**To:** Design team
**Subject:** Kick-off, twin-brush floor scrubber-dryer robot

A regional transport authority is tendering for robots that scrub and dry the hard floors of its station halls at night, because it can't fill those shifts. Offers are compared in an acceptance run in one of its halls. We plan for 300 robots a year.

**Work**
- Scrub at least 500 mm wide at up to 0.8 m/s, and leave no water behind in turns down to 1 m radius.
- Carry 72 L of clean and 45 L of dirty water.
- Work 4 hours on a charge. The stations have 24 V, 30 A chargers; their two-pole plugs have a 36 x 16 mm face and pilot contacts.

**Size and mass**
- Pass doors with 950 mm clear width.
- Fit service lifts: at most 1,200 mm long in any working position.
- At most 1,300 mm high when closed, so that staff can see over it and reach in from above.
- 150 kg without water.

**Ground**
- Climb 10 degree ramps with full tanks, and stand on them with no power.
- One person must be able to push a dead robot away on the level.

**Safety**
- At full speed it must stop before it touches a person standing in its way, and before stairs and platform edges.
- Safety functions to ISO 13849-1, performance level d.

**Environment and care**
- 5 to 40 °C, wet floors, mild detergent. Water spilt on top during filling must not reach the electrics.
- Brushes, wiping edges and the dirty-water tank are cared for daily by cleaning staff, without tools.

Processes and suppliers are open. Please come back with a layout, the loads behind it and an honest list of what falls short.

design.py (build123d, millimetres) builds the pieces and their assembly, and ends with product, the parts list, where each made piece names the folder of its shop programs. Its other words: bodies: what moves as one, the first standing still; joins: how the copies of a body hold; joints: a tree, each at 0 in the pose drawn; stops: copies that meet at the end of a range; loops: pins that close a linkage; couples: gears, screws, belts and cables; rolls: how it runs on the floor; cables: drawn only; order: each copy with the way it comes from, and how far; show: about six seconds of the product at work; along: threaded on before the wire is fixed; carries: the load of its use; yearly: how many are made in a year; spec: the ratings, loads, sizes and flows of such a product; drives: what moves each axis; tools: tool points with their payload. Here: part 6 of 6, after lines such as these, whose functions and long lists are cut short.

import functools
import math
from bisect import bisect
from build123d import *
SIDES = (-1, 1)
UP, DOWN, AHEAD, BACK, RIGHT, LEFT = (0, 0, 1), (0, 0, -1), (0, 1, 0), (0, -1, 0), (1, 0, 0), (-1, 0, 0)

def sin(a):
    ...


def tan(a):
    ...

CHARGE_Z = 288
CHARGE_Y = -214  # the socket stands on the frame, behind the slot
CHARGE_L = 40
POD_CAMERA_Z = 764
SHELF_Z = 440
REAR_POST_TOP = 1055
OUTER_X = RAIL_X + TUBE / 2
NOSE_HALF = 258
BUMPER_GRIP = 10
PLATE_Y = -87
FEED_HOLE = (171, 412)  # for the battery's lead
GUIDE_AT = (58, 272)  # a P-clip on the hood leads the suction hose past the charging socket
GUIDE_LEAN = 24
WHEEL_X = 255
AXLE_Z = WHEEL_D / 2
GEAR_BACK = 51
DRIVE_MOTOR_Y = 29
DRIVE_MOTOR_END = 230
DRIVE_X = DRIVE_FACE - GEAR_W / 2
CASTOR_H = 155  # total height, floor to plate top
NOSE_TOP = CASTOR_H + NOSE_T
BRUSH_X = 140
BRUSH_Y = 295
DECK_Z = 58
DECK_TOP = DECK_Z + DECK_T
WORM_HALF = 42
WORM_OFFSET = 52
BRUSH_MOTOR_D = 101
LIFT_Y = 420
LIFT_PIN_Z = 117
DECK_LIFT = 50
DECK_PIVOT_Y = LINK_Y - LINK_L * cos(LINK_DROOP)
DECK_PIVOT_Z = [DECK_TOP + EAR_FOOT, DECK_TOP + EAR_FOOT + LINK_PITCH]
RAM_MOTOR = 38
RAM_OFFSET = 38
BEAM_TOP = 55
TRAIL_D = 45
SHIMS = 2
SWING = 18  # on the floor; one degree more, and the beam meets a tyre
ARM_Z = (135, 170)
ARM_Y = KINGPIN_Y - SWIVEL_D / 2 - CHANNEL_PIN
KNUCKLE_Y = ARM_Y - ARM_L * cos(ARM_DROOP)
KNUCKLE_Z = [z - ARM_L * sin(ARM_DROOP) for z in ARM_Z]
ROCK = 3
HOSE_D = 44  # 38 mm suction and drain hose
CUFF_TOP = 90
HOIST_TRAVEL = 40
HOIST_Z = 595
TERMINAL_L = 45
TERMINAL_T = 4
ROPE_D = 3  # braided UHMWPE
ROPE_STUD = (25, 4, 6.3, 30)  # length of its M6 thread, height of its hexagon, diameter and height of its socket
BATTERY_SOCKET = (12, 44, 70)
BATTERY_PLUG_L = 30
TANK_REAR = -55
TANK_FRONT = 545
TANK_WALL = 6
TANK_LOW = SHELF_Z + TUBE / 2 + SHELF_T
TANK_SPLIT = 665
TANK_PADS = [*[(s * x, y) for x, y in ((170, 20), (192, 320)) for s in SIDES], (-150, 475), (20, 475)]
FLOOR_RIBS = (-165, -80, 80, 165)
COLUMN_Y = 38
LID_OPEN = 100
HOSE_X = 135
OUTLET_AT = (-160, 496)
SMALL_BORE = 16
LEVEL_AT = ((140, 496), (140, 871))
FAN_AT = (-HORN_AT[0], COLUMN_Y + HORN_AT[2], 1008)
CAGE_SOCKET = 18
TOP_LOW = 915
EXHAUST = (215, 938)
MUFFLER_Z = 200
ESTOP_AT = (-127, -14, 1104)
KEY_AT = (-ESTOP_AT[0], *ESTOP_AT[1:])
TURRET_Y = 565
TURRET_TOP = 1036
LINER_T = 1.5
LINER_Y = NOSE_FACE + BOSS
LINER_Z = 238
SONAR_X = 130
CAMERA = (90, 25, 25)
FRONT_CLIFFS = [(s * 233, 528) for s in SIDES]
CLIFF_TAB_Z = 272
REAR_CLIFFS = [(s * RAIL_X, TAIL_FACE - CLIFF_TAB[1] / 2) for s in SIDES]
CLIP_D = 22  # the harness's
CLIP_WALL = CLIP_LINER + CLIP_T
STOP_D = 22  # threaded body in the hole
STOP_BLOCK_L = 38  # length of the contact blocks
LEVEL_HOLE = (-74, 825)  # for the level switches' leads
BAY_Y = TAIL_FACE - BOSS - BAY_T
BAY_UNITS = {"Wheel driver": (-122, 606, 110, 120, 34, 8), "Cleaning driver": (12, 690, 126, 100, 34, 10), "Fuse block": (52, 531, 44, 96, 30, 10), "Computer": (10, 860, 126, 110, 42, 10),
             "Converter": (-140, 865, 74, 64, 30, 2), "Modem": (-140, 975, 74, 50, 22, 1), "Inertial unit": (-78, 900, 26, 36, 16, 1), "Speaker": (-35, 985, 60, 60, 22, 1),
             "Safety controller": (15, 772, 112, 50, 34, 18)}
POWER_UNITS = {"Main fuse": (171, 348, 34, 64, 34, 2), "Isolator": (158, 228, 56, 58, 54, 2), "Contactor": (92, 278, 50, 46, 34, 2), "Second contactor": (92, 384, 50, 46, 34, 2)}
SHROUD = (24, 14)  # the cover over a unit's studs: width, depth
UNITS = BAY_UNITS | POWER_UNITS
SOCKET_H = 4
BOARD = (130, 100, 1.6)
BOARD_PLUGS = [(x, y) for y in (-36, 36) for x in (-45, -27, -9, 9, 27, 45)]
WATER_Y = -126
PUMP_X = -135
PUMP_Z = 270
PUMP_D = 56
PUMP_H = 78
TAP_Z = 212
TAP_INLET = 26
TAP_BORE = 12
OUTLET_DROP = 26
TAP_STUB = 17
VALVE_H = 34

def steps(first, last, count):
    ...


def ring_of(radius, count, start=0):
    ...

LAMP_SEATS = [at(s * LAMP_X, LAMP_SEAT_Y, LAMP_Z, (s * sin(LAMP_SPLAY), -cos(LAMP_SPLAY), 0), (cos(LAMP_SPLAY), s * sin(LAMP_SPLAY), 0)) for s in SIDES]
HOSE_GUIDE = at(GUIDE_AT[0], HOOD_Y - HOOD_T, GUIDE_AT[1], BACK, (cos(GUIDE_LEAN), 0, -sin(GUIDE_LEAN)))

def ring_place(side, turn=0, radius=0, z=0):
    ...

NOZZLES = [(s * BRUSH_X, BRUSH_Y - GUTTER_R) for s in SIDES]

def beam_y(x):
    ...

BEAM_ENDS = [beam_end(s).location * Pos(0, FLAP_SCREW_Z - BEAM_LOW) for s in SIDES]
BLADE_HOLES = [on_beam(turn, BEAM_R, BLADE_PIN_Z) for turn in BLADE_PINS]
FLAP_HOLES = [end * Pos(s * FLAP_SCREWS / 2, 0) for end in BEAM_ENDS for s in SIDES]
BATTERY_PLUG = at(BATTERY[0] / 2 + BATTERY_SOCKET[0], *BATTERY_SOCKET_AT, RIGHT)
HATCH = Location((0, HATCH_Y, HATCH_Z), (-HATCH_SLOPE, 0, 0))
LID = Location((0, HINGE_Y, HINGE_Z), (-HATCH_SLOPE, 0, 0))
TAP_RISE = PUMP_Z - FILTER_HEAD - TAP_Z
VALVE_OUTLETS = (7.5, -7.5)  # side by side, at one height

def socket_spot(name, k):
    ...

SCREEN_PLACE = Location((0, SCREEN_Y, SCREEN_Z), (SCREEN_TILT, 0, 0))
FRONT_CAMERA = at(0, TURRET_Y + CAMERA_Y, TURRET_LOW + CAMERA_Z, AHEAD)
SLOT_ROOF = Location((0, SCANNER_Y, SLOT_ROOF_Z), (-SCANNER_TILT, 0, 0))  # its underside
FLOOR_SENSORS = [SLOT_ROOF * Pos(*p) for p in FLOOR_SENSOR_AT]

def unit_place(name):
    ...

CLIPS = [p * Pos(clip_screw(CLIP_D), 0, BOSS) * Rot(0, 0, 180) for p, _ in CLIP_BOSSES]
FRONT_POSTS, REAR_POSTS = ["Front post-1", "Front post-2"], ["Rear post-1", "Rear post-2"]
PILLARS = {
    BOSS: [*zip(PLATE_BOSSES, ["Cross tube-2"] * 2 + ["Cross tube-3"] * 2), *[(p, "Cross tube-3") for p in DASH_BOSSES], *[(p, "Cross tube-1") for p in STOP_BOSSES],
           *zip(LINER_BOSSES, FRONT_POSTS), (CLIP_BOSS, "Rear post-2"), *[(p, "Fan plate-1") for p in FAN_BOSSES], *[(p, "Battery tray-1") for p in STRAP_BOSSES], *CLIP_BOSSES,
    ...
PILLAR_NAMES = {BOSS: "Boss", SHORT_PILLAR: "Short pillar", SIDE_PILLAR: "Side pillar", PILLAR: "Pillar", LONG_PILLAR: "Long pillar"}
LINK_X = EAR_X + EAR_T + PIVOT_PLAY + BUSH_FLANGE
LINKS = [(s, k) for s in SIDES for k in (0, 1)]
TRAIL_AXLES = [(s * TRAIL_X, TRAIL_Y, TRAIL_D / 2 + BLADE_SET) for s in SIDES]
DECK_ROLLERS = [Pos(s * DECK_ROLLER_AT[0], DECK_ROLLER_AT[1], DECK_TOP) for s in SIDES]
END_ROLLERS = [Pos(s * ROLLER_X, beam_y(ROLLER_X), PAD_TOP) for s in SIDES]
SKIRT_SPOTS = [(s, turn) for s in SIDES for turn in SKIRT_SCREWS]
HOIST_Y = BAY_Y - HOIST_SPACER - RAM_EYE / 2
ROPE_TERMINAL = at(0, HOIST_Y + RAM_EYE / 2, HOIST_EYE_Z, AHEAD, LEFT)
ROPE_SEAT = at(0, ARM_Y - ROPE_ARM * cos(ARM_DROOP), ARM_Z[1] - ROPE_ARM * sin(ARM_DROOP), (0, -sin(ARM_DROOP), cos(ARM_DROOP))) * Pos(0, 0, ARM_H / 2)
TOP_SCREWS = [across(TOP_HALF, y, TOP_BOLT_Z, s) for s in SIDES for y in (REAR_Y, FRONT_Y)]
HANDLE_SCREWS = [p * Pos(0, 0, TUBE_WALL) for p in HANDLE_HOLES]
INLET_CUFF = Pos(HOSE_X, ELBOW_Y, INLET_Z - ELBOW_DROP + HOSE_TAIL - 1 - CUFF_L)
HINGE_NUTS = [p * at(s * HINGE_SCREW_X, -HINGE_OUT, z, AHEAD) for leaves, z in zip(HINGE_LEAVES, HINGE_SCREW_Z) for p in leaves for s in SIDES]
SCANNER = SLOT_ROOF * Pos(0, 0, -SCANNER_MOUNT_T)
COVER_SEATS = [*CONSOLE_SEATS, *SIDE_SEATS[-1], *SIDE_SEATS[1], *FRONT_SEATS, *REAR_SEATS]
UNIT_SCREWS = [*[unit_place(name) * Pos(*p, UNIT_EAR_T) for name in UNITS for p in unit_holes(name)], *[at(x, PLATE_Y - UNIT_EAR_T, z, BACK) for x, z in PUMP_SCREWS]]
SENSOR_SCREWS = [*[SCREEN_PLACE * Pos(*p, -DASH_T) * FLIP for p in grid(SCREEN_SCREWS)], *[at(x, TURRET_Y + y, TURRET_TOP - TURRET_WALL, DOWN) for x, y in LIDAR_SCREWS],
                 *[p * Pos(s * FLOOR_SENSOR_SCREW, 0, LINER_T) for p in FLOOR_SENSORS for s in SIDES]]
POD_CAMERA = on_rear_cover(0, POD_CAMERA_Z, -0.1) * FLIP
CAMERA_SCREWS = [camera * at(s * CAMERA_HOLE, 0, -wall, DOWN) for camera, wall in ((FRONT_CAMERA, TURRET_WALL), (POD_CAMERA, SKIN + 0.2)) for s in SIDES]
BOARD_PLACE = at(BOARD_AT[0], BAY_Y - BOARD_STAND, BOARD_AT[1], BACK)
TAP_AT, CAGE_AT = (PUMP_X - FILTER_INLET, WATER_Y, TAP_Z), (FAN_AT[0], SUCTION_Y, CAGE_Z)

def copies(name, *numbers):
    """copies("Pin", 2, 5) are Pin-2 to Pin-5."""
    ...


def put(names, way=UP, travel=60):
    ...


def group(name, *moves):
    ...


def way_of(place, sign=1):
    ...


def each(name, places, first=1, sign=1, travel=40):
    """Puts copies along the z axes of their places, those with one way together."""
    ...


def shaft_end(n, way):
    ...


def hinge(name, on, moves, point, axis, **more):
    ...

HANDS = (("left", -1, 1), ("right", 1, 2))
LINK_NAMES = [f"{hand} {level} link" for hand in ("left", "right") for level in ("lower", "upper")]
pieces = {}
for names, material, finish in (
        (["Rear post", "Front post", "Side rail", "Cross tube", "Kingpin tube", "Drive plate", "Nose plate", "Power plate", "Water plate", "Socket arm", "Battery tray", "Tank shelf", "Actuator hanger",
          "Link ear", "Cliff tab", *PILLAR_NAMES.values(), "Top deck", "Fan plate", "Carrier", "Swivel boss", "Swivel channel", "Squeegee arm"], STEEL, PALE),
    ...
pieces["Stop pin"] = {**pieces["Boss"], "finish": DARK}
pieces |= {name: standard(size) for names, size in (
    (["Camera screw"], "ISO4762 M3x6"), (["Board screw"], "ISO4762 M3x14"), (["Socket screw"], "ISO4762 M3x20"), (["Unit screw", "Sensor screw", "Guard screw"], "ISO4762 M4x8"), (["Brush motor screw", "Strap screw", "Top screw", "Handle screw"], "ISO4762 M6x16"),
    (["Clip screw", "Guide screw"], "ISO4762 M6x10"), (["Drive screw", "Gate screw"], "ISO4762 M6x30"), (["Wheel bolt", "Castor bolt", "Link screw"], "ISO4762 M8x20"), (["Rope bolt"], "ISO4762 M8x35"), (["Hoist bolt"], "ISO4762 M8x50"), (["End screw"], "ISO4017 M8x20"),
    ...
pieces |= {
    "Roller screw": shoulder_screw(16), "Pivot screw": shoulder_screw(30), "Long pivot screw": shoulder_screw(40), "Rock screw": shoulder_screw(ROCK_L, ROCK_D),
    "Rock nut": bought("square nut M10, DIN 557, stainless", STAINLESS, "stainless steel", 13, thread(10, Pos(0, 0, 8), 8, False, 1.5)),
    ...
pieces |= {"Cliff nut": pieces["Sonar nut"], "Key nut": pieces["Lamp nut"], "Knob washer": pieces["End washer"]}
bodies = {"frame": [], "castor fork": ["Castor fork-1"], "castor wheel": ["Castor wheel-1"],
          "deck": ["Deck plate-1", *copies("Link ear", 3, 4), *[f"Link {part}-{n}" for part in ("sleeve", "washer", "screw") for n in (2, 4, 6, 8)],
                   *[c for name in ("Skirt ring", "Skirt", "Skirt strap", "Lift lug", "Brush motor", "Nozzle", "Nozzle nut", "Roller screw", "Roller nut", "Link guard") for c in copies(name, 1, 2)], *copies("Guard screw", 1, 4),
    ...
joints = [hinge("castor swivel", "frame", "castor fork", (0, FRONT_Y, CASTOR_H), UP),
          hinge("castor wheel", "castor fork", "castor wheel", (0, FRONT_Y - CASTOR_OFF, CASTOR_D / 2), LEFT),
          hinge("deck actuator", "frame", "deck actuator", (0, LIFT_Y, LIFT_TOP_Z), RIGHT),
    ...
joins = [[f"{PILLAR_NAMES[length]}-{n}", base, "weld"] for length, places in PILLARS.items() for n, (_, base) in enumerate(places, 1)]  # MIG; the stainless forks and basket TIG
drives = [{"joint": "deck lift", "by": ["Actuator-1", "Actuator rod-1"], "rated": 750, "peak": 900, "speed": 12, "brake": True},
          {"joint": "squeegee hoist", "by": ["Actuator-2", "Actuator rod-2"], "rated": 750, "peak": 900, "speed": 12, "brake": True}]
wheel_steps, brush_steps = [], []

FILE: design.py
for hand, s, n in HANDS:
    out, inward, pair = (s, 0, 0), (-s, 0, 0), (2 * n - 1, 2 * n)
    bodies |= {f"{hand} wheel": [*[f"{name}-{n}" for name in ("Wheel motor output", "Axle", "Drive key", "Wheel key", "Wheel hub", "End washer", "Spring washer", "End screw", "Wheel rim", "Tyre")],
                                 *copies("Bearing inner ring", *pair), *copies("Wheel bolt", 4 * n - 3, 4 * n), *copies("Spring washer", 4 * n + 2, 4 * n + 5)],
               f"{hand} brush": [*[f"{name}-{n}" for name in ("Brush motor shaft", "Brush key", "Brush hub", "Brush disc", "Bristles")], *[f"{name}-{n + 2}" for name in ("End washer", "Spring washer", "End screw")],
                                 *copies("Drive pin", 3 * n - 2, 3 * n), *copies("Brush magnet", 3 * n - 2, 3 * n)],
               f"{hand} release": [f"Release lever-{n}"], f"{hand} deck roller": [f"Deck roller-{n}"], f"{hand} end roller": [f"End roller-{n}"], f"{hand} squeegee wheel": [f"Squeegee wheel-{n}"]}
    joints += [hinge(f"{hand} wheel", "frame", f"{hand} wheel", (s * WHEEL_X, 0, AXLE_Z), LEFT),
               hinge(f"{hand} release", "frame", f"{hand} release", (s * DRIVE_X, -GEAR_BACK, AXLE_Z), (0, s, 0), range=[0, 90], holds_by=[f"Wheel motor-{n}", f"Release lever-{n}"]),
               hinge(f"{hand} brush", "deck", f"{hand} brush", (s * BRUSH_X, BRUSH_Y, DECK_TOP), (0, 0, s)),
               hinge(f"{hand} deck roller", "deck", f"{hand} deck roller", DECK_ROLLERS[n - 1].position, UP),
               hinge(f"{hand} end roller", "squeegee", f"{hand} end roller", END_ROLLERS[n - 1].position, UP),
               hinge(f"{hand} squeegee wheel", "squeegee", f"{hand} squeegee wheel", TRAIL_AXLES[n - 1], LEFT)]
    # A wheel takes 7 N m on the level, 16 to speed up, and 36 for the minute of a 10 degree ramp with both tanks full; the driver holds it to 0.8 m/s
    drives += [{"joint": f"{hand} wheel", "by": [f"Wheel motor-{n}", f"Wheel motor output-{n}"], "rated": 30, "peak": 90, "speed": 367, "brake": True},
               {"joint": f"{hand} brush", "by": [f"Brush motor-{n}", f"Brush motor shaft-{n}"], "rated": 7.5, "peak": 10, "speed": 1140, "brake": False}]
    rear, front, low, high = f"Rear post-{n}", f"Front post-{n}", f"Side rail-{n}", f"Side rail-{n + 2}"
    joins += [[a, b, "weld"] for a, b in (
        *[(post, rail) for post in (rear, front) for rail in (low, high)], *[(rear, c) for c in copies("Cross tube", 1, 3)], (high, "Cross tube-4"), *[(front, c) for c in copies("Cross tube", 5, 7)],
        (low, "Kingpin tube-1"), (low, f"Drive plate-{n}"), ("Cross tube-1", f"Drive plate-{n}"), (front, "Nose plate-1"), (low, "Battery tray-1"), (high, "Tank shelf-1"), (low, f"Link ear-{n}"), (rear, f"Cliff tab-{n}"),
        (rear, ("Water plate-1", "Power plate-1")[n - 1]), ("Cross tube-2", ("Water plate-1", "Power plate-1")[n - 1]),
        *[(f"Wheel fork-{n}", c) for c in copies("Fork cheek", *pair)], ("Handle-1", f"Handle plug-{n}"),
        *[("Deck plate-1", c) for c in (f"Link ear-{n + 2}", f"Skirt ring-{n}", f"Lift lug-{n}")])]
    joins += [[a, b, "press"] for a, b in (
        *[(f"Axle-{n}", c) for c in copies("Bearing inner ring", *pair)], (f"Bearing housing-{n}", f"Shaft seal-{n}"),
        *[(f"Brush hub-{n}", c) for c in copies("Drive pin", 3 * n - 2, 3 * n)], ("Swivel boss-1", f"Kingpin bush-{n}"), *[(f"Squeegee arm-{n}", c) for c in copies("Arm bush", 4 * n - 3, 4 * n)],
        (f"Small grommet-{n}", "Clean tank-1"), (f"Large grommet-{n}", "Recovery tank-1"), (f"Level switch-{n}", f"Small grommet-{n + 1}"))]
    joins += [[c, f"{other}-{n}", how] for c in copies("Brush magnet", 3 * n - 2, 3 * n) for other, how in (("Brush disc", "press"), ("Brush hub", "magnet"))]
    joins += [[f"{hand.title()} band-1", f"{hand.title()} cover-1", "glue"]]  # methacrylate adhesive
    wheel_steps += [
        group(f"{hand} axle", {"put": [f"Axle-{n}"]},
              put([f"Bearing inner ring-{pair[0]}", f"Bearing outer ring-{pair[0]}"], inward, 110), put([f"Bearing inner ring-{pair[1]}", f"Bearing outer ring-{pair[1]}"], out),
              put(f"Wave washer-{n}", out), put(f"Bearing housing-{n}", out, 110), put(f"Shaft seal-{n}", out, 40), put([f"Drive key-{n}", f"Wheel key-{n}"], AHEAD, 20)),
        put(f"@{hand} axle", out, 130), put([f"Wheel motor-{n}", f"Wheel motor output-{n}"], inward, 90), put(f"Release lever-{n}", BACK), put(copies("Drive screw", 4 * n - 3, 4 * n), out, 90),
        put(f"Wheel hub-{n}", out, 40), *shaft_end(n, out),
        put([f"Wheel rim-{n}", f"Tyre-{n}"], out, 90), put(copies("Spring washer", 4 * n + 2, 4 * n + 5), out, 30), put(copies("Wheel bolt", 4 * n - 3, 4 * n), out, 40)]
    brush_steps += [
        group(f"{hand} brush motor", {"put": [f"Brush motor-{n}", f"Brush motor shaft-{n}"]}, put(f"Brush key-{n}", inward, 20)), put(f"@{hand} brush motor", UP, 120),
        put(copies("Brush motor screw", 4 * n - 3, 4 * n), DOWN), group(f"{hand} brush hub", {"put": [f"Brush hub-{n}"]}, put(copies("Drive pin", 3 * n - 2, 3 * n), DOWN, 20)),
        put(f"@{hand} brush hub", DOWN), *shaft_end(n + 2, DOWN), put(f"Skirt-{n}", out, 130), put(f"Skirt strap-{n}", out, 130)]
joins += [[a, b, "weld"] for a, b in (("Kingpin tube-1", "Kingpin-1"), ("Cross tube-5", "Nose plate-1"), ("Cross tube-4", "Actuator hanger-1"), ("Swivel boss-1", "Swivel channel-1"), ("Knuckle-1", "Stop pin-1"),
                                      ("Water plate-1", "Socket arm-1"), ("Top deck-1", "Fan plate-1"), ("Basket-1", "Baffle-1"))]
joins += [[f"Deck link-{(n + 1) // 2}", f"Link bush-{n}", "press"] for n in range(1, 9)]
joins += [[a, b, "press"] for a, b in (("Hose cuff-2", "Inlet elbow-1"), ("Hose cuff-1", "Squeegee beam-1"), ("Small grommet-3", "Recovery tank-1"), ("Tank outlet-1", "Small grommet-1"),
                                       ("Suction pipe-1", "Large grommet-1"), ("Drain hose-1", "Recovery tank-1"), ("Inlet pipe-1", "Large grommet-2"), ("Filler cap-1", "Clean tank-1"),
                                       ("Drain cap-1", "Drain hose-1"), ("Exhaust hose-1", "Fan-1"), ("Muffler-1", "Exhaust hose-1"), ("Suction sleeve-1", "Fan-1"), ("Suction sleeve-1", "Suction pipe-1"),
                                       ("Battery plug-1", "Battery-1"))]
joins += [[f"Rivet nut-{n}", "Lid-1" if 5 <= n <= 8 else "Recovery tank-1", "crimp"] for n in range(1, 11)]
joins += [["Inlet elbow-1", "Inlet pipe-2", "glue"], *[["Inlet offset-1", c, "glue"] for c in copies("Inlet pipe", 1, 2)], ["Pipe liner-1", "Inlet pipe-2", "clamp"], ["Basket-1", "Basket cradle-1", "rests"],
          ["Rear seal-1", "Rear cover-1", "glue"], ["Drip strip-1", "Console-1", "glue"], ["Guide nut-1", "Power hood-1", "press"],
          ["Filter pad-1", "Rear cover-1", "glue"], ["Grip-1", "Handle-1", "glue"], ["Suction elbow-1", "Suction pipe-1", "glue"],
          ["Bumper-1", "Nose plate-1", "clamp"], ["Hatch seal-1", "Recovery tank-1", "clamp"], ["Hose clip-1", "Drain hose-1", "clamp"], ["Drain clamp-1", "Drain hose-1", "clamp"],
          ["Hose clamp-1", "Exhaust hose-1", "clamp"], ["Hose clamp-2", "Hose cuff-2", "clamp"], ["Battery pad-1", "Battery strap-1", "glue"], ["Camera seal-1", "Depth camera-1", "glue"]]
CONSOLE_SEALS = ["Screen seal-1", "Turret seal-1", "Filler seal-1", "Hatch collar-1"]
joins += [[c, "Console-1", "glue"] for c in CONSOLE_SEALS] + [[c, "Top deck-1", "glue"] for c in copies("Tank pad", 1, len(TANK_PADS))]


def pillar_steps(*bases):
    """The pillars on these plates, or else those on the frame."""
    ways = {}
    for length, places in PILLARS.items():
        for n, (place, base) in enumerate(places, 1):
            if base in bases or not (bases or base in ("Top deck-1", "Fan plate-1", "Power plate-1")):
                ways.setdefault(way_of(place), []).append(f"{PILLAR_NAMES[length]}-{n}")
    return [put(names, way, 100) for way, names in ways.items()]


def clipped(first, way):
    """Two cable clips and their screws."""
    return [put([*copies("Cable clip", first, first + 1), *copies("Clip liner", first, first + 1)], way, 30), put(copies("Clip screw", first, first + 1), way, 30)]


def screwed(name, first, last, way, travel):
    return [put(copies(f"{name} {part}", first, last), way, travel) for part in ("washer", "screw")]


def unit_steps(units):
    first = 2 * list(UNITS).index(next(iter(units))) + 1
    return [put(["Contactor-2" if name == "Second contactor" else f"{name}-1" for name in units], BACK, 80), put(copies("Unit screw", first, first + 2 * len(units) - 1), BACK, 70)]


order = [
    # The frame is welded and coated
    {"put": ["Nose plate-1"]}, put(FRONT_POSTS), put(copies("Cross tube", 5, 7), AHEAD, 150), put(copies("Side rail", 1, 4), BACK, 100), put("Cross tube-4", UP), put("Actuator hanger-1", AHEAD),
    put("Tank shelf-1", BACK, 100), put(REAR_POSTS, BACK), put(copies("Cross tube", 1, 3), BACK), group("kingpin", {"put": ["Kingpin tube-1"]}, put("Kingpin-1", DOWN, 50)), put("@kingpin", DOWN, 140),
    put("Drive plate-1", DOWN, 160), put("Drive plate-2", DOWN, 160), put(copies("Link ear", 1, 2), DOWN, 100), put("Battery tray-1", RIGHT, 440), *pillar_steps(),
    put(["Power plate-1", "Water plate-1"], BACK), put(["Socket arm-1", *copies("Cliff tab", 1, 2)], BACK), *pillar_steps("Power plate-1"),
    # Wheels and castor, with the frame on a stand
    put("Swing gate-1", AHEAD), put(copies("Gate screw", 1, 4), BACK), *[put(copies(f"Gate {part}", 1, 4), AHEAD, 30) for part in ("washer", "nut")],
    put(copies("Cliff sensor", 1, 4), DOWN), put(copies("Cliff nut", 1, 4), UP, 24), put("Power grommet-1", BACK, 20),
    *clipped(1, DOWN), *clipped(3, LEFT), *wheel_steps, put(["Castor plate-1", "Castor fork-1", "Castor wheel-1"], DOWN), {"put": copies("Castor bolt", 1, 2), "path": [[0, 0, 90], [330, 0, 0]]},
    put(copies("Castor bolt", 3, 4), UP, 30),
    *[{"put": [f"Castor nut-{n}" for n in (k, k + 2)], "path": [[0, 0, -13], [s * 60, 0, 0], [0, 0, -160]]} for _, s, k in HANDS], put("Bumper-1", AHEAD, 220),
    group("battery", {"put": ["Battery-1"]}, put("Battery pad-1", UP, 20), put("Battery strap-1", UP, 210)), put("@battery", RIGHT, 430), put(copies("Strap screw", 1, 2), UP, 30),
    put("Battery plug-1", RIGHT),
    # Brush deck
    group("deck", {"put": ["Deck plate-1"]}, put([*copies("Link ear", 3, 4), *copies("Lift lug", 1, 2)]), put(copies("Skirt ring", 1, 2), DOWN), *brush_steps,
          *each("Skirt screw", [ring_place(s, turn) for s, turn in SKIRT_SPOTS]), *each("Skirt nut", [ring_place(s, turn) for s, turn in SKIRT_SPOTS], sign=-1, travel=20),
          put([*copies("Nozzle", 1, 2), *copies("Deck roller", 1, 2)]), put(copies("Roller screw", 1, 2)), put([*copies("Roller nut", 1, 2), *copies("Nozzle nut", 1, 2)], DOWN, 20)),
    {"put": ["Actuator-1", "Actuator rod-1"], "from": list(DOWN), "travel": 240}, put("Pivot screw-4", RIGHT), put("Pivot nut-4", LEFT, 20), put("@deck", DOWN, 170),
    put("Lift bush-1", LEFT, 20), put("Lift bush-2", RIGHT, 20), put("Long pivot screw-3", RIGHT, 56), put("Pivot nut-8", LEFT, 20),
    *[step for n, (s, _) in enumerate(LINKS, 1) for step in (group(f"link {n}", {"put": [f"Deck link-{n}"]}, put(copies("Link bush", 2 * n - 1, 2 * n), (-s, 0, 0), 20)),
                                                            put(f"@link {n}", (s, 0, 0), 20), *[put(copies(f"Link {part}", 2 * n - 1, 2 * n), (s, 0, 0), 30) for part in ("sleeve", "washer", "screw")])],
    put(copies("Link guard", 1, 2), UP, 170), put(copies("Guard screw", 1, 4), UP, 30),
    # Tanks and air side
    group("clean tank", {"put": ["Clean tank-1"]}, put(copies("Small grommet", 1, 2), BACK, 20), put("Filler cap-1", UP, 30)), put("@clean tank", UP, 620),
    group("recovery tank", {"put": ["Recovery tank-1"]}, put(["Small grommet-3", *copies("Large grommet", 1, 2)], BACK, 20), {"put": copies("Rivet nut", 9, 10), "path": [[0, 60, 0], [0, 0, 150]]},
          put(copies("Rivet nut", 1, 4), AHEAD, 20), put("Hatch seal-1", way_of(HATCH), 30)),
    {"put": ["@recovery tank"], "path": [[0, 0, 260], [0, 35, 0], [0, 0, 200]]},
    {"put": ["Basket cradle-1"], "path": [[0, 20, 0], [-30, 0, 0], [0, 0, 300]]}, {"put": copies("Cradle screw", 1, 2), "path": [[0, 60, 0], [0, 0, 300]]},
    group("top deck", {"put": ["Top deck-1"]}, put("Fan plate-1"), *pillar_steps("Top deck-1", "Fan plate-1"), put(copies("Tank pad", 1, len(TANK_PADS)), DOWN, 30), put(copies("Fan buffer", 1, 3), BACK, 40),
          put("Fan-1", BACK, 140), put(copies("Bracket screw", 6, 8), BACK, 130), put("Suction sleeve-1", AHEAD, 60),
          group("exhaust", {"put": ["Exhaust hose-1"]}, put("Hose clamp-1", UP, 30)), put("@exhaust", DOWN)),
    put("@top deck", UP, 940), *each("Top washer", TOP_SCREWS), *each("Top screw", TOP_SCREWS), put(copies("Top shim", 1, 4), UP, 40), *clipped(5, UP), put("Muffler-1", DOWN, 200),
    *[{"put": [name], "path": [[0, ahead, 0], [0, 0, 250]]} for name, ahead in (("Suction pipe-1", 60), ("Suction elbow-1", 35))],
    {"put": ["Float cage-1", "Float ball-1"], "path": [[0, 0, -CAGE_SOCKET - 4], [0, 60, 0], [0, 0, 400]]},
    put(copies("Level switch", 1, 2), BACK, 100), group("drain hose", {"put": ["Drain hose-1"]}, put("Drain cap-1", UP, 30), put("Drain clamp-1", AHEAD, 30)), put("@drain hose", BACK, 130),
    put("Hose clip-1", LEFT), put("Bracket screw-5", LEFT, 50),
    # Squeegee linkage
    group("swivel", {"put": ["Swivel boss-1"]}, put("Swivel channel-1", BACK), put("Kingpin bush-1", DOWN, 20), put("Kingpin bush-2", UP, 20)),
    put("@swivel", DOWN, 100), *shaft_end(5, DOWN), put(copies("Swing buffer", 1, 2), UP, 20),
    *[step for n in (1, 2) for step in (group(f"arm {n}", {"put": [f"Squeegee arm-{n}"]}, put([f"Arm bush-{4 * n - 3}", f"Arm bush-{4 * n - 1}"], LEFT, 20), put([f"Arm bush-{4 * n - 2}", f"Arm bush-{4 * n}"], RIGHT, 20)),
                                        put(f"@arm {n}", BACK, 160))],
    group("knuckle", {"put": ["Knuckle-1"]}, put("Stop pin-1", BACK, 20), put("Rock bush-1", BACK, 20), put("Carrier-1", BACK, 30), put("Rock bush-2", BACK, 20),
          put("Rock screw-1", BACK, 40), put("Rock nut-1", AHEAD, 40)),
    put("@knuckle", BACK, 60), put([*copies("Pivot screw", 1, 3), "Pitch pin-1"], RIGHT, 48), put([*copies("Pivot nut", 1, 3), "Pivot nut-5"], LEFT, 20),
    # Water train and electrics
    put("Tank outlet-1", BACK, 100), group("pump", {"put": ["Pump-1"]}, put(["Filter head-1", "Filter bowl-1"], DOWN, 20), put(["Tap-1", "Tap lever-1"], DOWN, 20), put("Water valve-1", UP, 20)),
    put("@pump", BACK, 80),
    put(copies("Unit screw", len(UNIT_SCREWS) - 1, len(UNIT_SCREWS)), BACK, 80), *unit_steps(POWER_UNITS),
    group("hood", {"put": ["Power hood-1"]}, put("Guide nut-1", AHEAD, 20)), put("@hood", BACK, 100), put(copies("Hood screw", 1, 2), BACK, 80),
    put(["Hose guide-1", "Guide liner-1"], BACK, 30), put("Guide screw-1", BACK, 60),
    put("Charging socket-1", BACK), put(copies("Socket screw", 1, 2), UP, 30),
    group("inlet", {"put": ["Inlet offset-1"]}, put("Inlet pipe-1", AHEAD, 40), put("Inlet pipe-2", BACK, 40), put(["Pipe clip-1", "Pipe liner-1"], BACK, 80), put("Inlet elbow-1", BACK, 40),
          put("Hose cuff-2", DOWN, 30), put("Hose clamp-2", DOWN, 40)),
    put("@inlet", BACK, 400), put("Clip screw-7", DOWN, 30), group("basket", {"put": ["Basket-1"]}, put("Baffle-1", UP, 70)), put("@basket", UP, 300),
    group("bay", {"put": ["Bay plate-1"]}, put("Bay grommet-1", BACK, 20), *unit_steps(BAY_UNITS), put([*copies("Board spacer", 1, 4), "Hoist spacer-1"], BACK), put("Motion board-1", BACK), put(copies("Board screw", 1, 4), BACK),
          put(["Actuator-2", "Actuator rod-2"], BACK), put("Hoist bolt-1", BACK), put("Hoist nut-1", AHEAD, 20)),
    put("@bay", BACK, 100), put(copies("Bay screw", 1, 4), BACK),
    {"put": ["Rope stud-1"], "path": [[40 * v for v in way_of(ROPE_SEAT)], [0, -200, 0]]}, {"put": ["Stud nut-1"], "path": [[9.5 * v for v in way_of(ROPE_SEAT, -1)], [0, 15, 1], [60, 0, 0]]},
    put("Rope bolt-1", BACK), *[{"put": [name], "path": [[0, 18, 0], [24, 0, 0], [0, -200, 0]]} for name in ("Rope terminal-1", "Rope nut-1")],
    group("dash", {"put": ["Dash bracket-1"]}, put("Screen-1", way_of(SCREEN_PLACE), 30), *each("Sensor screw", SENSOR_SCREWS[:4], travel=20)), put("@dash", UP), put(copies("Bracket screw", 1, 2), UP, 30),
    group("slot", {"put": ["Slot liner-1"]}, put("Scanner mount-1", RIGHT, 300), put("Scanner-1", RIGHT, 300), put("Floor sensor-1", LEFT, 180), put("Floor sensor-2", RIGHT, 180),
          put(copies("Sonar", 1, 2), AHEAD, 120), put([*copies("Scanner screw", 1, 2), *copies("Sensor screw", 8, len(SENSOR_SCREWS))], way_of(SLOT_ROOF), 20), put(copies("Sonar nut", 1, 2), BACK, 40)),
    put("@slot", AHEAD, 150), put(copies("Bracket screw", 3, 4), AHEAD, 100),
    group("turret", {"put": ["Turret-1"]}, put("Lidar-1", UP, 20), put("Depth camera-1", AHEAD, 40), put("Camera seal-1", DOWN, 30), put(copies("Sensor screw", 5, 7), DOWN), put(copies("Camera screw", 1, 2), BACK, 100)),
    put("@turret", UP), *screwed("Turret", 1, 4, UP, 70),
    # Console, handle and covers
    group("console", {"put": ["Console-1"]}, put(["Stop button body-1", "Stop button head-1"], UP, 40), put("Stop button nut-1", DOWN, 30), put("Stop button contacts-1", DOWN, 30),
          put(["Key switch-1", "Key barrel-1"], UP, 40), put("Key nut-1", DOWN, 40)),
    put("@console", UP, 240), *screwed("Cover", 1, 4, UP, 40), put(CONSOLE_SEALS[0], way_of(SCREEN_PLACE), 30), put(CONSOLE_SEALS[1:], UP, 120),
    put([*copies("Hinge fixed leaf", 1, 2), *copies("Hinge moving leaf", 1, 2)], AHEAD, 30), put(copies("Hinge screw", 1, 4), AHEAD, 30),
    group("lid", {"put": ["Lid-1"]}, *each("Rivet nut", HINGE_NUTS[4:], 5)), put("@lid", way_of(LID), 80), *each("Hinge screw", HINGE_NUTS[4:], 5),
    group("handle", {"put": ["Handle-1"]}, put(copies("Handle plug", 1, 2), DOWN, 70), {"put": ["Grip-1"], "along": "Handle-1"}), put("@handle", UP, 180),
    *each("Handle screw", HANDLE_SCREWS),
    *[step for hand, s, n in HANDS for step in (group(f"{hand} side", {"put": [f"{hand.title()} band-1"]}, put(f"{hand.title()} cover-1", (s, 0, 0))), put(f"@{hand} side", (s, 0, 0), 130),
                                                *screwed("Cover", 4 * n + 1, 4 * n + 4, (s, 0, 0), 40))],
    put("Front cover-1", AHEAD, 200), *screwed("Cover", 13, 16, AHEAD, 60), put("Drip strip-1", AHEAD, 150),
    group("rear", {"put": ["Rear cover-1"]}, put("Depth camera-2", BACK, 30), *each("Camera screw", CAMERA_SCREWS[2:], 3), put("Camera pod-1", BACK, 40),
          put(copies("Pod screw", 1, 4), AHEAD, 30), *each("Lamp", LAMP_SEATS), *each("Lamp nut", LAMP_SEATS, sign=-1), put("Filter pad-1", AHEAD, 30), put("Rear seal-1", AHEAD, 100)),
    put("@rear", BACK, 130), *screwed("Cover", 17, len(COVER_SEATS), BACK, 60),
    # Squeegee and brushes, which come off without tools
    group("squeegee", {"put": ["Squeegee beam-1"]}, put("Rear blade-1", BACK, 140), put("Rear strap-1", BACK, 140), put("Front blade-1", AHEAD, 140), put("Front strap-1", AHEAD, 140),
          *each("End flap", BEAM_ENDS), *each("Flap strap", BEAM_ENDS), *each("Flap screw", FLAP_HOLES, travel=20),
          *each("Blade pin", BLADE_HOLES, travel=70), *each("Blade nut", BLADE_HOLES, sign=-1, travel=20), *[put(copies("Fork shim", 2 * k + 1, 2 * k + 2), UP, 20) for k in range(SHIMS)],
          *[step for n in (1, 2) for step in (group(f"fork {n}", {"put": [f"Wheel fork-{n}"]}, put(copies("Fork cheek", 2 * n - 1, 2 * n), DOWN, 20)), put(f"@fork {n}", UP, 70))],
          put([*copies("End roller", 1, 2), "Hose cuff-1"], UP, 70), put([*copies("Roller screw", 3, 4), *copies("Fork screw", 1, 4)], UP, 40),
          put(copies("Squeegee wheel", 1, 2), DOWN), put(copies("Long pivot screw", 1, 2), RIGHT, 54), put(copies("Pivot nut", 6, 7), LEFT, 12)),
    put("@squeegee", BACK, 180), *[put(copies(name, first, first + 1), UP, 30) for name, first in (("Knob sleeve", 1), ("Disc spring", 1), ("Disc spring", 3), ("Knob washer", 1), ("Star knob", 1))],
    *[step for hand, _, n in HANDS for step in (group(f"{hand} disc", {"put": [f"Brush disc-{n}", f"Bristles-{n}"]}, put(copies("Brush magnet", 3 * n - 2, 3 * n), UP, 20)), put(f"@{hand} disc", DOWN))]]


def lead(d, finish, *points):
    """A cable through corners (x, y, z) of the frame or (body, x, y, z), each rounded."""
    spots = [(p[0] if len(p) == 4 else "frame", Vector(p[-3:])) for p in points]
    legs = [b - a for (_, a), (_, b) in zip(spots, spots[1:])]
    ways = [leg.normalized() for leg in legs]
    through = [(*spots[0], ways[0])]
    for k, (body, corner) in enumerate(spots[1:-1]):
        room = min(legs[j].length / (1 if j in (0, len(legs) - 1) else 2) for j in (k, k + 1))
        reach = min(3.5 * d * tan(ways[k].get_angle(ways[k + 1]) / 2) + d, 0.96 * room)
        through += [(body, corner - ways[k] * reach, ways[k]), (body, corner + ways[k + 1] * reach, ways[k + 1])]
    through.append((*spots[-1], ways[-1]))
    return {"d": d, "finish": finish, "through": [[body, [round(v, 1) for v in p], [round(v, 3) for v in way]] for body, p, way in through]}


def socket(name, k):
    if name == "Motion board":
        return tuple((BOARD_PLACE * Pos(*BOARD_PLUGS[k], BOARD[2])).position)
    return tuple((unit_place(name) * Pos(*socket_spot(name, k), UNITS[name][4] + SOCKET_H)).position)


def plug(name, k, lane):
    """Out of a socket to a lane behind the units."""
    x, y, z = socket(name, k)
    return [(x, y, z), (x, lane, z)]


def stud(k, z=None):
    """Under that stud of the fuse block: at the edge of its cover, or at the height z."""
    x, middle, _, height, depth, _ = UNITS["Fuse block"]
    return x + socket_spot("Fuse block", k)[0], BAY_Y - depth - SHROUD[1] / 2, z or middle - height / 2


def terminal(name, end, out=0):
    """So far out from the top (1) or the bottom (-1) of a power unit."""
    x, z, _, height, *_ = UNITS[name]
    return x, STUD_Y, z + end * (height / 2 + out)


def coil(k, name, x):
    """From the safety controller to a contactor's left face."""
    middle, z, width, *_ = UNITS[name]
    return lead(4, GREY, *trunk(SAFETY, k, -160, x, z + 12), (x, PLATE_Y - 17, z + 12), (middle - width / 2, PLATE_Y - 17, z + 12))


def from_battery(k, x):
    """Back from the battery's plug, and across to the gap between the water and power plates."""
    side, y, z = (BATTERY_PLUG * Pos(-BATTERY_SOCKET[1] / 2, 12 * (k - 2), BATTERY_PLUG_L / 2)).position
    return [(side, y, z), (side, -42, z), (x, -42, z)]


def patch(d, finish, lane, a, b):
    return lead(d, finish, *plug(*a, lane), *plug(*b, lane)[::-1])


def trunk(name, k, lane, x, z):
    """Down the bay to the gap between the water and power plates."""
    return [*plug(name, k, lane), (x, lane, SHELF_Z + 40), (x, lane, z)]


def in_clip(n, u, v):
    """x and z of a lead in that cable clip, so far from its middle."""
    middle = (CLIPS[n] * Pos(0, 0, CLIP_D / 2 + CLIP_WALL)).position
    return middle.X + u, middle.Z + v


def to_nose(name, k, lane, x, z, y, slot):
    """Through the gap, and forward through the clips on the left rail."""
    side, high = in_clip(2, *ring_of(8.5, 10, -90)[slot])
    return [*trunk(name, k, lane, x, z), (x, -45, z), (side, -45, z), (side, 40, high), (side, y, high)]


def to_deck(side, aside, rear, front):
    """Forward through a clip under the kingpin's tube; from there it hangs slack."""
    x, z = in_clip(side > 0, side * aside, 0)
    return [(x, rear, 270), (x, rear, z), (x, front, z)]


def to_top(name, k, lane, x, over):
    """Up the bay and over the top cross tube."""
    return [*plug(name, k, lane), (x, lane, TOP_LOW), (x, lane, REAR_POST_TOP - 30), (over, lane, REAR_POST_TOP + 17)]


def to_turret(k, lane, x, over, aside, last):
    side, z = in_clip(4, aside, 0)
    return [*to_top("Computer", k, lane, x, over), (over, 0, REAR_POST_TOP + 17), (side, 100, z), (side, 460, z), (side, 520, last), (0, 520, last)]


def to_level(k, lane, aside):
    """Through the bay plate's grommet."""
    x, z = LEVEL_HOLE
    return [*plug(BOARD_NAME, k, lane), (x + aside, lane, z), (x + aside, -84, z)]


def from_above(place):
    return [tuple((place * Pos(0, 0, z)).position) for z in (45, 0)]


def lamp_end(n):
    return [tuple((LAMP_SEATS[n] * Pos(0, 0, -depth)).position) for depth in (36, 24)]


HEAVY, RED, GREY, CLEAR_HOSE = 9, "red rubber", "grey rubber", "#c9d3d6 plastic"
SHEATH, BOARD_NAME, SAFETY = "black rubber", "Motion board", "Safety controller"
MOTOR_SOCKET_Y, MOTOR_SOCKET_Z = DRIVE_MOTOR_Y - 55, AXLE_Z + DRIVE_MOTOR_END - 28
STUD_Y = PLATE_Y - UNITS["Contactor"][4] - SHROUD[1] / 2
FUSE_X, CONTACTOR_X, LINK_LOW = UNITS["Main fuse"][0], UNITS["Contactor"][0], 213  # the last is the height of the isolator's outlet
BATTERY_PLUS = from_battery(4, FUSE_X)[0]
GUIDE_MIDDLE = HOSE_GUIDE * Pos(0, 0, HOSE_D / 2 + CLIP_WALL)
ROPE_TOP = (ROPE_TERMINAL * Pos(0, -TERMINAL_L, TERMINAL_T / 2)).position
ROPE_EYE, ROPE_END = [(ROPE_SEAT * Pos(0, 0, ROPE_STUD[3] + z)).position for z in (4 * ROPE_D, 0)]
ARM_RISE = min(steps(0, 30, 300), key=lambda turn: abs((ROPE_TOP + Vector(0, 0, HOIST_TRAVEL) - Vector(Vertex(ROPE_EYE).rotate(Axis((0, ARM_Y, ARM_Z[1]), LEFT), turn))).length - (ROPE_TOP - ROPE_EYE).length))
NOZZLE_TOP, VALVE_Z = DECK_TOP + 26, PUMP_Z + PUMP_H + VALVE_H / 2
PICK_UP_X, PICK_UP_Z = sum(FLOOR_RIBS[:2]) / 2, TANK_LOW + TANK_WALL + TAP_BORE / 2 + 1

# Rails
#   Battery, 24 V 120 Ah (21 to 29.2 V), fused inside at 150 A; its plug carries all its leads. Its management board switches the output by the key switch, and reports the charge on CAN.
#     16 mm2 through the 100 A fuse and the isolator to two contactors in series; minus to the fuse block's bar.
#     Its charge port, fused at 40 A and dead until it senses a charger, takes 30 A from the charging socket by two 6 mm2 leads.
#   Power, 24 V behind both contactors: 80 A branch to the wheel driver, 60 A branch to the cleaning driver, each by two 10 mm2 leads.
#     Each driver pre-charges its capacitors at 0.3 A from the 24 V in its CAN cable before the contactors close.
#   Logic, 24 V 10 A from ahead of the contactors: safety controller (3 A with its sensors), motion board (1.5 A) and converter; the converter's 12 V 8 A feeds the computer, which feeds
#     screen, lidar and the USB parts, among them the cameras. With the key off nothing is fed.
#   At work it draws about 920 W, so 3.1 hours: fan 250 (370 for a minute's boost), brushes 440, wheels 160, logic 70.
# Safety controller. It feeds 24 V to the scanner, both floor sensors and the four cliff sensors, each in its own cable; the scanner's second cable only carries data to the computer.
#   Inputs, all 24 V: the stop button's two contacts, each in its own pulsed loop of a four-core cable; the bumper's 8k2 loop; two outputs for each of the scanner's two fields; two from each
#   floor sensor; the cliff sensors; both encoders, which it repeats to the wheel driver; the charging socket's pilot; both contactors' mirror contacts; the board's drive request and the
#   key's reset, both high when given. It stops the robot above 0.8 m/s, and above 0.2 m/s in reverse, in a pivot, or half a second after the scanner's outer field is broken. It bars reverse until a second scanner watches the rear.
#   Outputs: one to each contactor's coil, two to the wheel driver's safe torque off, and the brakes' only supply (1 A), so that they fall in whatever the rolling motors feed back.
#   A crossed loop or a welded contactor bars the next start.
# Wheel driver: each wheel motor (27 A, 80 A for seconds, 4 mm2) with its 0.5 A brake in one cable; each encoder and freewheel switch in another, by way of the safety controller.
# Cleaning driver: two brush motors (13.5 A, 2.5 mm2), fan (16 A, 2.5 mm2), two actuators (3 A), pump (0.5 A) and valve (0.2 A).
# Motion board: inputs for key switch, level switches, sonars and the safety controller's state; outputs for the lamps and the drive request;
#   CAN from the computer through the board to the battery, the wheel driver and on to the cleaning driver.
cables = [
    lead(HEAVY, RED, BATTERY_PLUS, (BATTERY_PLUS[0], 40, BATTERY_PLUS[2]), (FUSE_X, -30, FEED_HOLE[1]), (FUSE_X, STUD_Y, FEED_HOLE[1]), terminal("Main fuse", 1)),
    lead(HEAVY, RED, terminal("Main fuse", -1), (FUSE_X, *terminal("Isolator", 1)[1:])),
    lead(HEAVY, RED, (UNITS["Isolator"][0] - UNITS["Isolator"][2] / 2, STUD_Y, LINK_LOW), (CONTACTOR_X, STUD_Y, LINK_LOW), terminal("Contactor", -1)),
    lead(HEAVY, RED, terminal("Contactor", 1), terminal("Second contactor", -1)),
    lead(HEAVY, RED, terminal("Second contactor", 1), terminal("Second contactor", 1, 14), stud(2, 458), stud(2)),
    lead(HEAVY, SHEATH, *from_battery(3, stud(0)[0]), stud(0, from_battery(3, 0)[0][2]), stud(0)),
    *[lead(6, colour, *from_battery(k, 4 * s - 30), (4 * s - 30, -75, CHARGE_Z + 12), (4 * s - 30, -120, CHARGE_Z), (8 * s, -150, CHARGE_Z), (8 * s, CHARGE_Y + CHARGE_L, CHARGE_Z))
      for s, k, colour in zip(SIDES, (1, 0), (RED, SHEATH))],
    lead(4, GREY, *trunk(BOARD_NAME, 2, -180, 22, from_battery(2, 22)[0][2]), *from_battery(2, 22)[::-1]),
    lead(6, RED, (CONTACTOR_X - SHROUD[0] / 2, STUD_Y, 263), (stud(1)[0], STUD_Y, 263), (stud(1)[0], STUD_Y, 410), stud(1, 450), stud(1)),
    *[patch(7, colour, lane, ("Fuse block", k), end) for colour, lane, k, end in ((RED, -178, 3, ("Wheel driver", 6)), (SHEATH, -168, 5, ("Wheel driver", 7)),
                                                                                  (RED, -178, 4, ("Cleaning driver", 8)), (SHEATH, -168, 8, ("Cleaning driver", 9)))],
    patch(6, SHEATH, -196, ("Fuse block", 6), ("Converter", 0)),
    patch(5, SHEATH, -162, ("Fuse block", 7), (BOARD_NAME, 5)),
    patch(5, SHEATH, -158, ("Fuse block", 9), (SAFETY, 7)),
    patch(4, GREY, -160, (BOARD_NAME, 3), (SAFETY, 0)),
    patch(5, GREY, -174, (SAFETY, 1), ("Wheel driver", 2)),
    patch(5, GREY, -182, (SAFETY, 17), ("Wheel driver", 1)),
    coil(5, "Second contactor", 24), coil(6, "Contactor", 29),
    lead(4, GREY, *plug(SAFETY, 4, -164), (18, -164, 460), (18, -156, 330), (0, -156, CHARGE_Z + 4), (0, CHARGE_Y + CHARGE_L, CHARGE_Z + 4)),
    patch(5, SHEATH, -170, ("Converter", 1), ("Computer", 0)),
    patch(4, GREY, -164, ("Computer", 1), (BOARD_NAME, 11)),
    patch(4, GREY, -156, (BOARD_NAME, 4), ("Wheel driver", 4)),
    patch(4, GREY, -156, ("Wheel driver", 5), ("Cleaning driver", 0)),
    patch(4, GREY, -178, ("Computer", 2), ("Modem", 0)),
    patch(4, GREY, -162, ("Computer", 3), ("Inertial unit", 0)),
    patch(4, GREY, -166, ("Computer", 4), ("Speaker", 0)),
    *[lead(d, SHEATH, *trunk(*source, lane, x, z), (x, -60, z), (s * end, -60, z), (s * end, MOTOR_SOCKET_Y, z))
      for d, source, lane, s, x, end, z in ((11, ("Wheel driver", 0), -186, -1, -58, DRIVE_X - 8, MOTOR_SOCKET_Z + 5), (5, (SAFETY, 15), -166, -1, -46, DRIVE_X + 8, MOTOR_SOCKET_Z - 6),
                                            (11, ("Wheel driver", 3), -196, 1, 20, DRIVE_X - 8, MOTOR_SOCKET_Z + 5), (5, (SAFETY, 16), -166, 1, 30, DRIVE_X + 8, MOTOR_SOCKET_Z - 6))],
    lead(8, SHEATH, *trunk("Cleaning driver", 4, -186, -34, 345), (-34, 30, 345), *to_deck(-1, -5, 30, 130), ("deck", -80, 160, 95), ("deck", -112, 205, 135), ("deck", -112, BRUSH_Y - WORM_HALF, 135)),
    lead(8, SHEATH, *trunk("Cleaning driver", 6, -186, 36, 335), (36, 35, 335), *to_deck(1, -5, 35, 125), ("deck", 20, 135, 95), ("deck", -20, 160, 114),
         ("deck", -20, BRUSH_Y - WORM_OFFSET - BRUSH_MOTOR_D / 2, 114)),
    lead(5, SHEATH, *to_nose("Cleaning driver", 5, -204, -22, 394, 380, 1), (-90, 458, 330), ("deck actuator", -60, 458, 270), ("deck actuator", -RAM_MOTOR / 2, 458, 270)),
    lead(5, SHEATH, *plug("Cleaning driver", 3, -166), (-RAM_OFFSET, -166, HOIST_Z - 80), (-RAM_OFFSET, HOIST_Y - RAM_MOTOR / 2, HOIST_Z - 80)),
    lead(4, SHEATH, *trunk("Cleaning driver", 1, -160, -85, 305), (-85, WATER_Y, 305), (PUMP_X + PUMP_D / 2, WATER_Y, 305)),
    lead(4, SHEATH, *trunk("Cleaning driver", 2, -190, PUMP_X, VALVE_Z), (PUMP_X, WATER_Y - 42, VALVE_Z)),
    lead(8, SHEATH, *to_top("Cleaning driver", 7, -186, -92, -100), (-100, -46, REAR_POST_TOP + 17), (-122, -46, 1030), (-122, -28, FAN_AT[2]), (FAN_AT[0] - 45, -28, FAN_AT[2])),
    lead(6, GREY, *to_top(SAFETY, 8, -158, -122, -122), (-122, -60, REAR_POST_TOP + 17), (-122, -48, 1065), (-122, ESTOP_AT[1] - STOP_BLOCK_L / 2 + 6, 1065)),
    lead(4, GREY, *to_top(BOARD_NAME, 9, -156, -20, KEY_AT[0]), (KEY_AT[0], -60, REAR_POST_TOP + 17), (KEY_AT[0], -45, 1078), (KEY_AT[0], KEY_AT[1] - STOP_D / 2, 1078)),
    lead(4, GREY, *plug(BOARD_NAME, 0, -176), (-172, -176, 330), *lamp_end(0)),
    lead(4, GREY, *plug(BOARD_NAME, 1, -154), (-140, -158, 440), (-80, -208, 350), (124, -208, 340), (134, -160, 315), *lamp_end(1)),
    lead(4, GREY, *to_level(8, -146, -2), (80, -84, 640), (80, -84, 540), (LEVEL_AT[0][0], -84, LEVEL_AT[0][1]), (LEVEL_AT[0][0], TANK_REAR - 13, LEVEL_AT[0][1])),
    lead(4, GREY, *to_level(10, -140, 2), (LEVEL_AT[1][0], -84, LEVEL_AT[1][1]), (LEVEL_AT[1][0], TANK_REAR - 13, LEVEL_AT[1][1])),
    lead(4, GREY, *to_nose(SAFETY, 2, -180, -62, 400, 506, 3), (-OUTER_X - 10, 506, 240), (-OUTER_X - 10, 506, NOSE_TOP + 5), (BUMPER_GRIP - NOSE_HALF, 506, NOSE_TOP + 5)),
    *[lead(4, GREY, *to_nose(BOARD_NAME, k, lane, x, z, 505, slot), (s * SONAR_X, 515, LINER_Z), (s * SONAR_X, LINER_Y + LINER_T - 26, LINER_Z))
      for k, lane, x, z, s, slot in ((6, -200, -54, 405, -1, 2), (7, -206, -46, 410, 1, 4))],
    lead(4, GREY, *to_nose("Computer", 6, -210, -36, 416, 525, 0), (3, 525, 330), *from_above(SCANNER * Pos(3, 0))),
    lead(5, GREY, *to_nose(SAFETY, 3, -172, -28, 410, 530, 5), (-3, 530, 324), *from_above(SCANNER * Pos(-3, 0))),
    *[lead(4, GREY, *to_nose(SAFETY, 11 + n, -200 - 5 * n, -62 + 8 * n, 388, 520, 6 + n), (p.position.X, 520, 315), *from_above(p)) for n, p in enumerate(FLOOR_SENSORS)],
    *[lead(4, GREY, *to_nose(SAFETY, 9 + n, -190 - 5 * n, -46 + 8 * n, 388, 500, 8 + n), (x, y, 300), (x, y, CASTOR_H + 26)) for n, (x, y) in enumerate(FRONT_CLIFFS)],
    *[lead(4, GREY, *trunk(SAFETY, 13 + n, -170, 11 * s, 308), (11 * s, -45, 308), (s * (OUTER_X + 12), -45, 308), (s * (OUTER_X + 12), y, 320), (x, y, 320), (x, y, CLIFF_TAB_Z + 26))
      for n, (s, (x, y)) in enumerate(zip(SIDES, REAR_CLIFFS))],
    lead(4, GREY, *plug("Computer", 5, -185), (0, -185, POD_CAMERA_Z), tuple(POD_CAMERA.position)),
    lead(5, GREY, *to_top("Computer", 7, -166, 6, 84), (84, 20, REAR_POST_TOP + 17), tuple((SCREEN_PLACE * Pos(8, 0, -24)).position), tuple((SCREEN_PLACE * Pos(8, 0, 0)).position)),
    lead(6, GREY, *to_turret(8, -168, 14, 98, -4, 950), (0, TURRET_Y, 970), (0, TURRET_Y, TURRET_TOP)),
    lead(4, GREY, *to_turret(9, -164, 22, 110, 4, 938), (0, 606, 945), (0, 606, FRONT_CAMERA.position.Z - CAMERA[1] / 2)),
    # The outlet's pick-up tube on the tank's floor, the water tubes, the suction hose, and the hoist's rope of braided UHMWPE, which hangs limp at work.
    # The suction hose is a stretch hose: below its guide it goes from 160 long when the beam is raised to 260 at full swing
    lead(TAP_BORE, CLEAR_HOSE, (OUTLET_AT[0], TANK_REAR + TAP_STUB, OUTLET_AT[1]), (OUTLET_AT[0], -10, OUTLET_AT[1]), (PICK_UP_X, 50, PICK_UP_Z), (PICK_UP_X, 110, PICK_UP_Z)),
    lead(SMALL_BORE, CLEAR_HOSE, (OUTLET_AT[0], WATER_Y, OUTLET_AT[1] - OUTLET_DROP), (OUTLET_AT[0], WATER_Y, 440), (TAP_AT[0], WATER_Y + TAP_INLET, 370), (TAP_AT[0], WATER_Y + TAP_INLET, TAP_Z + TAP_RISE - 2)),
    *[lead(10, CLEAR_HOSE, (PUMP_X + 32, WATER_Y + y, VALVE_Z), (x, WATER_Y + y, VALVE_Z), (x, -10, VALVE_Z), *to_deck(s, 4, 5, 130), ("deck", *NOZZLES[s > 0], 150), ("deck", *NOZZLES[s > 0], NOZZLE_TOP))
      for s, x, y in zip(SIDES, (-62, -48), VALVE_OUTLETS)],
    lead(HOSE_D, "#0e0e0e rubber", ("squeegee", 0, beam_y(0), CUFF_TOP), ("squeegee", 0, beam_y(0), 120),
         *[tuple((GUIDE_MIDDLE * Pos(0, along)).position) for along in (-60, (HOSE_X - GUIDE_AT[0]) / sin(GUIDE_LEAN))], tuple(INLET_CUFF.position)),
    lead(ROPE_D, "#b4b6b8 plastic", ("hoist rod", *ROPE_TOP), ("upper arm", *ROPE_EYE), ("upper arm", *ROPE_END))]


def scrub(way, swing, seconds):
    """It scrubs on until it has come that far."""
    turns = {"brush": 2.4 * way, "squeegee wheel": round(math.degrees(2 * way / TRAIL_D))}
    return {"move": {"roll": way, "squeegee swing": swing, **{f"{hand} {name}": turn for hand, *_ in HANDS for name, turn in turns.items()}}, "seconds": seconds, "steady": True}


product = {
    "name": "Twin-brush floor scrubber-dryer robot", "yearly": 300, "pieces": pieces, "bodies": bodies, "joins": joins, "joints": joints, "drives": drives,
    "loops": [*[{"between": [name, "deck"], "at": [s * LINK_X, DECK_PIVOT_Y, DECK_PIVOT_Z[k]], "axis": list(RIGHT)} for name, (s, k) in zip(LINK_NAMES[1:], LINKS[1:])],
              {"between": ["deck rod", "deck"], "at": [0, LIFT_Y, LIFT_PIN_Z], "axis": list(RIGHT)},
              {"between": ["lower arm", "knuckle"], "at": [0, KNUCKLE_Y, KNUCKLE_Z[0]], "axis": list(RIGHT)}],
    "couples": [{"follows": "squeegee lift", "drive": "squeegee hoist", "ratio": ARM_RISE / HOIST_TRAVEL, "cable": True}],
    "stops": [*[{"joint": "squeegee swing", "at": s * SWING, "between": ["Squeegee arm-1", f"Swing buffer-{n}"]} for _, s, n in HANDS],
              *[{"joint": "squeegee rock", "at": s * ROCK, "between": ["Carrier-1", "Stop pin-1"]} for s in SIDES],
              {"joint": "lid", "at": 0, "between": ["Lid-1", "Hatch seal-1"]}],
    "rolls": {"along": list(AHEAD), "wheels": [["left wheel", "Tyre-1"], ["right wheel", "Tyre-2"], ["castor wheel", "Castor wheel-1"]]},
    "tools": [{"on": "Clean tank-1", "at": [0, (TANK_REAR + TANK_FRONT) / 2, TANK_SPLIT], "payload_kg": 72}],
    "cables": cables, "order": order,
    "show": [{"light": True, **scrub(500, 0, 2)}, scrub(800, SWING - 4, 1.2), scrub(1100, 0, 1.2),
             {"move": {"deck lift": DECK_LIFT, "squeegee hoist": HOIST_TRAVEL}, "seconds": 2},
             {"move": {"lid": LID_OPEN}, "seconds": 1}],
    "carries": [{"on": ["Tank shelf-1"], "newtons": 1150}],  # both tanks full
    "spec": {"size": [840, 1030, None], "grams": 150000, "volts": 24, "run_hours": 4,
             "flows": [{"of": "air", "in": [0, beam_y(0), BEAM_TOP], "out": [FAN_AT[0], FAN_AT[1] + 5, FAN_AT[2]], "bore": 24},
                       {"of": "air", "in": [0, COLUMN_Y, EXHAUST[1] - 10], "out": [0, COLUMN_Y, MUFFLER_Z + 5], "bore": 30},
                       *[{"of": "water", "in": [OUTLET_AT[0], TANK_REAR + 10, OUTLET_AT[1]], "out": [*p, DECK_Z], "bore": 4} for p in NOZZLES]]}}
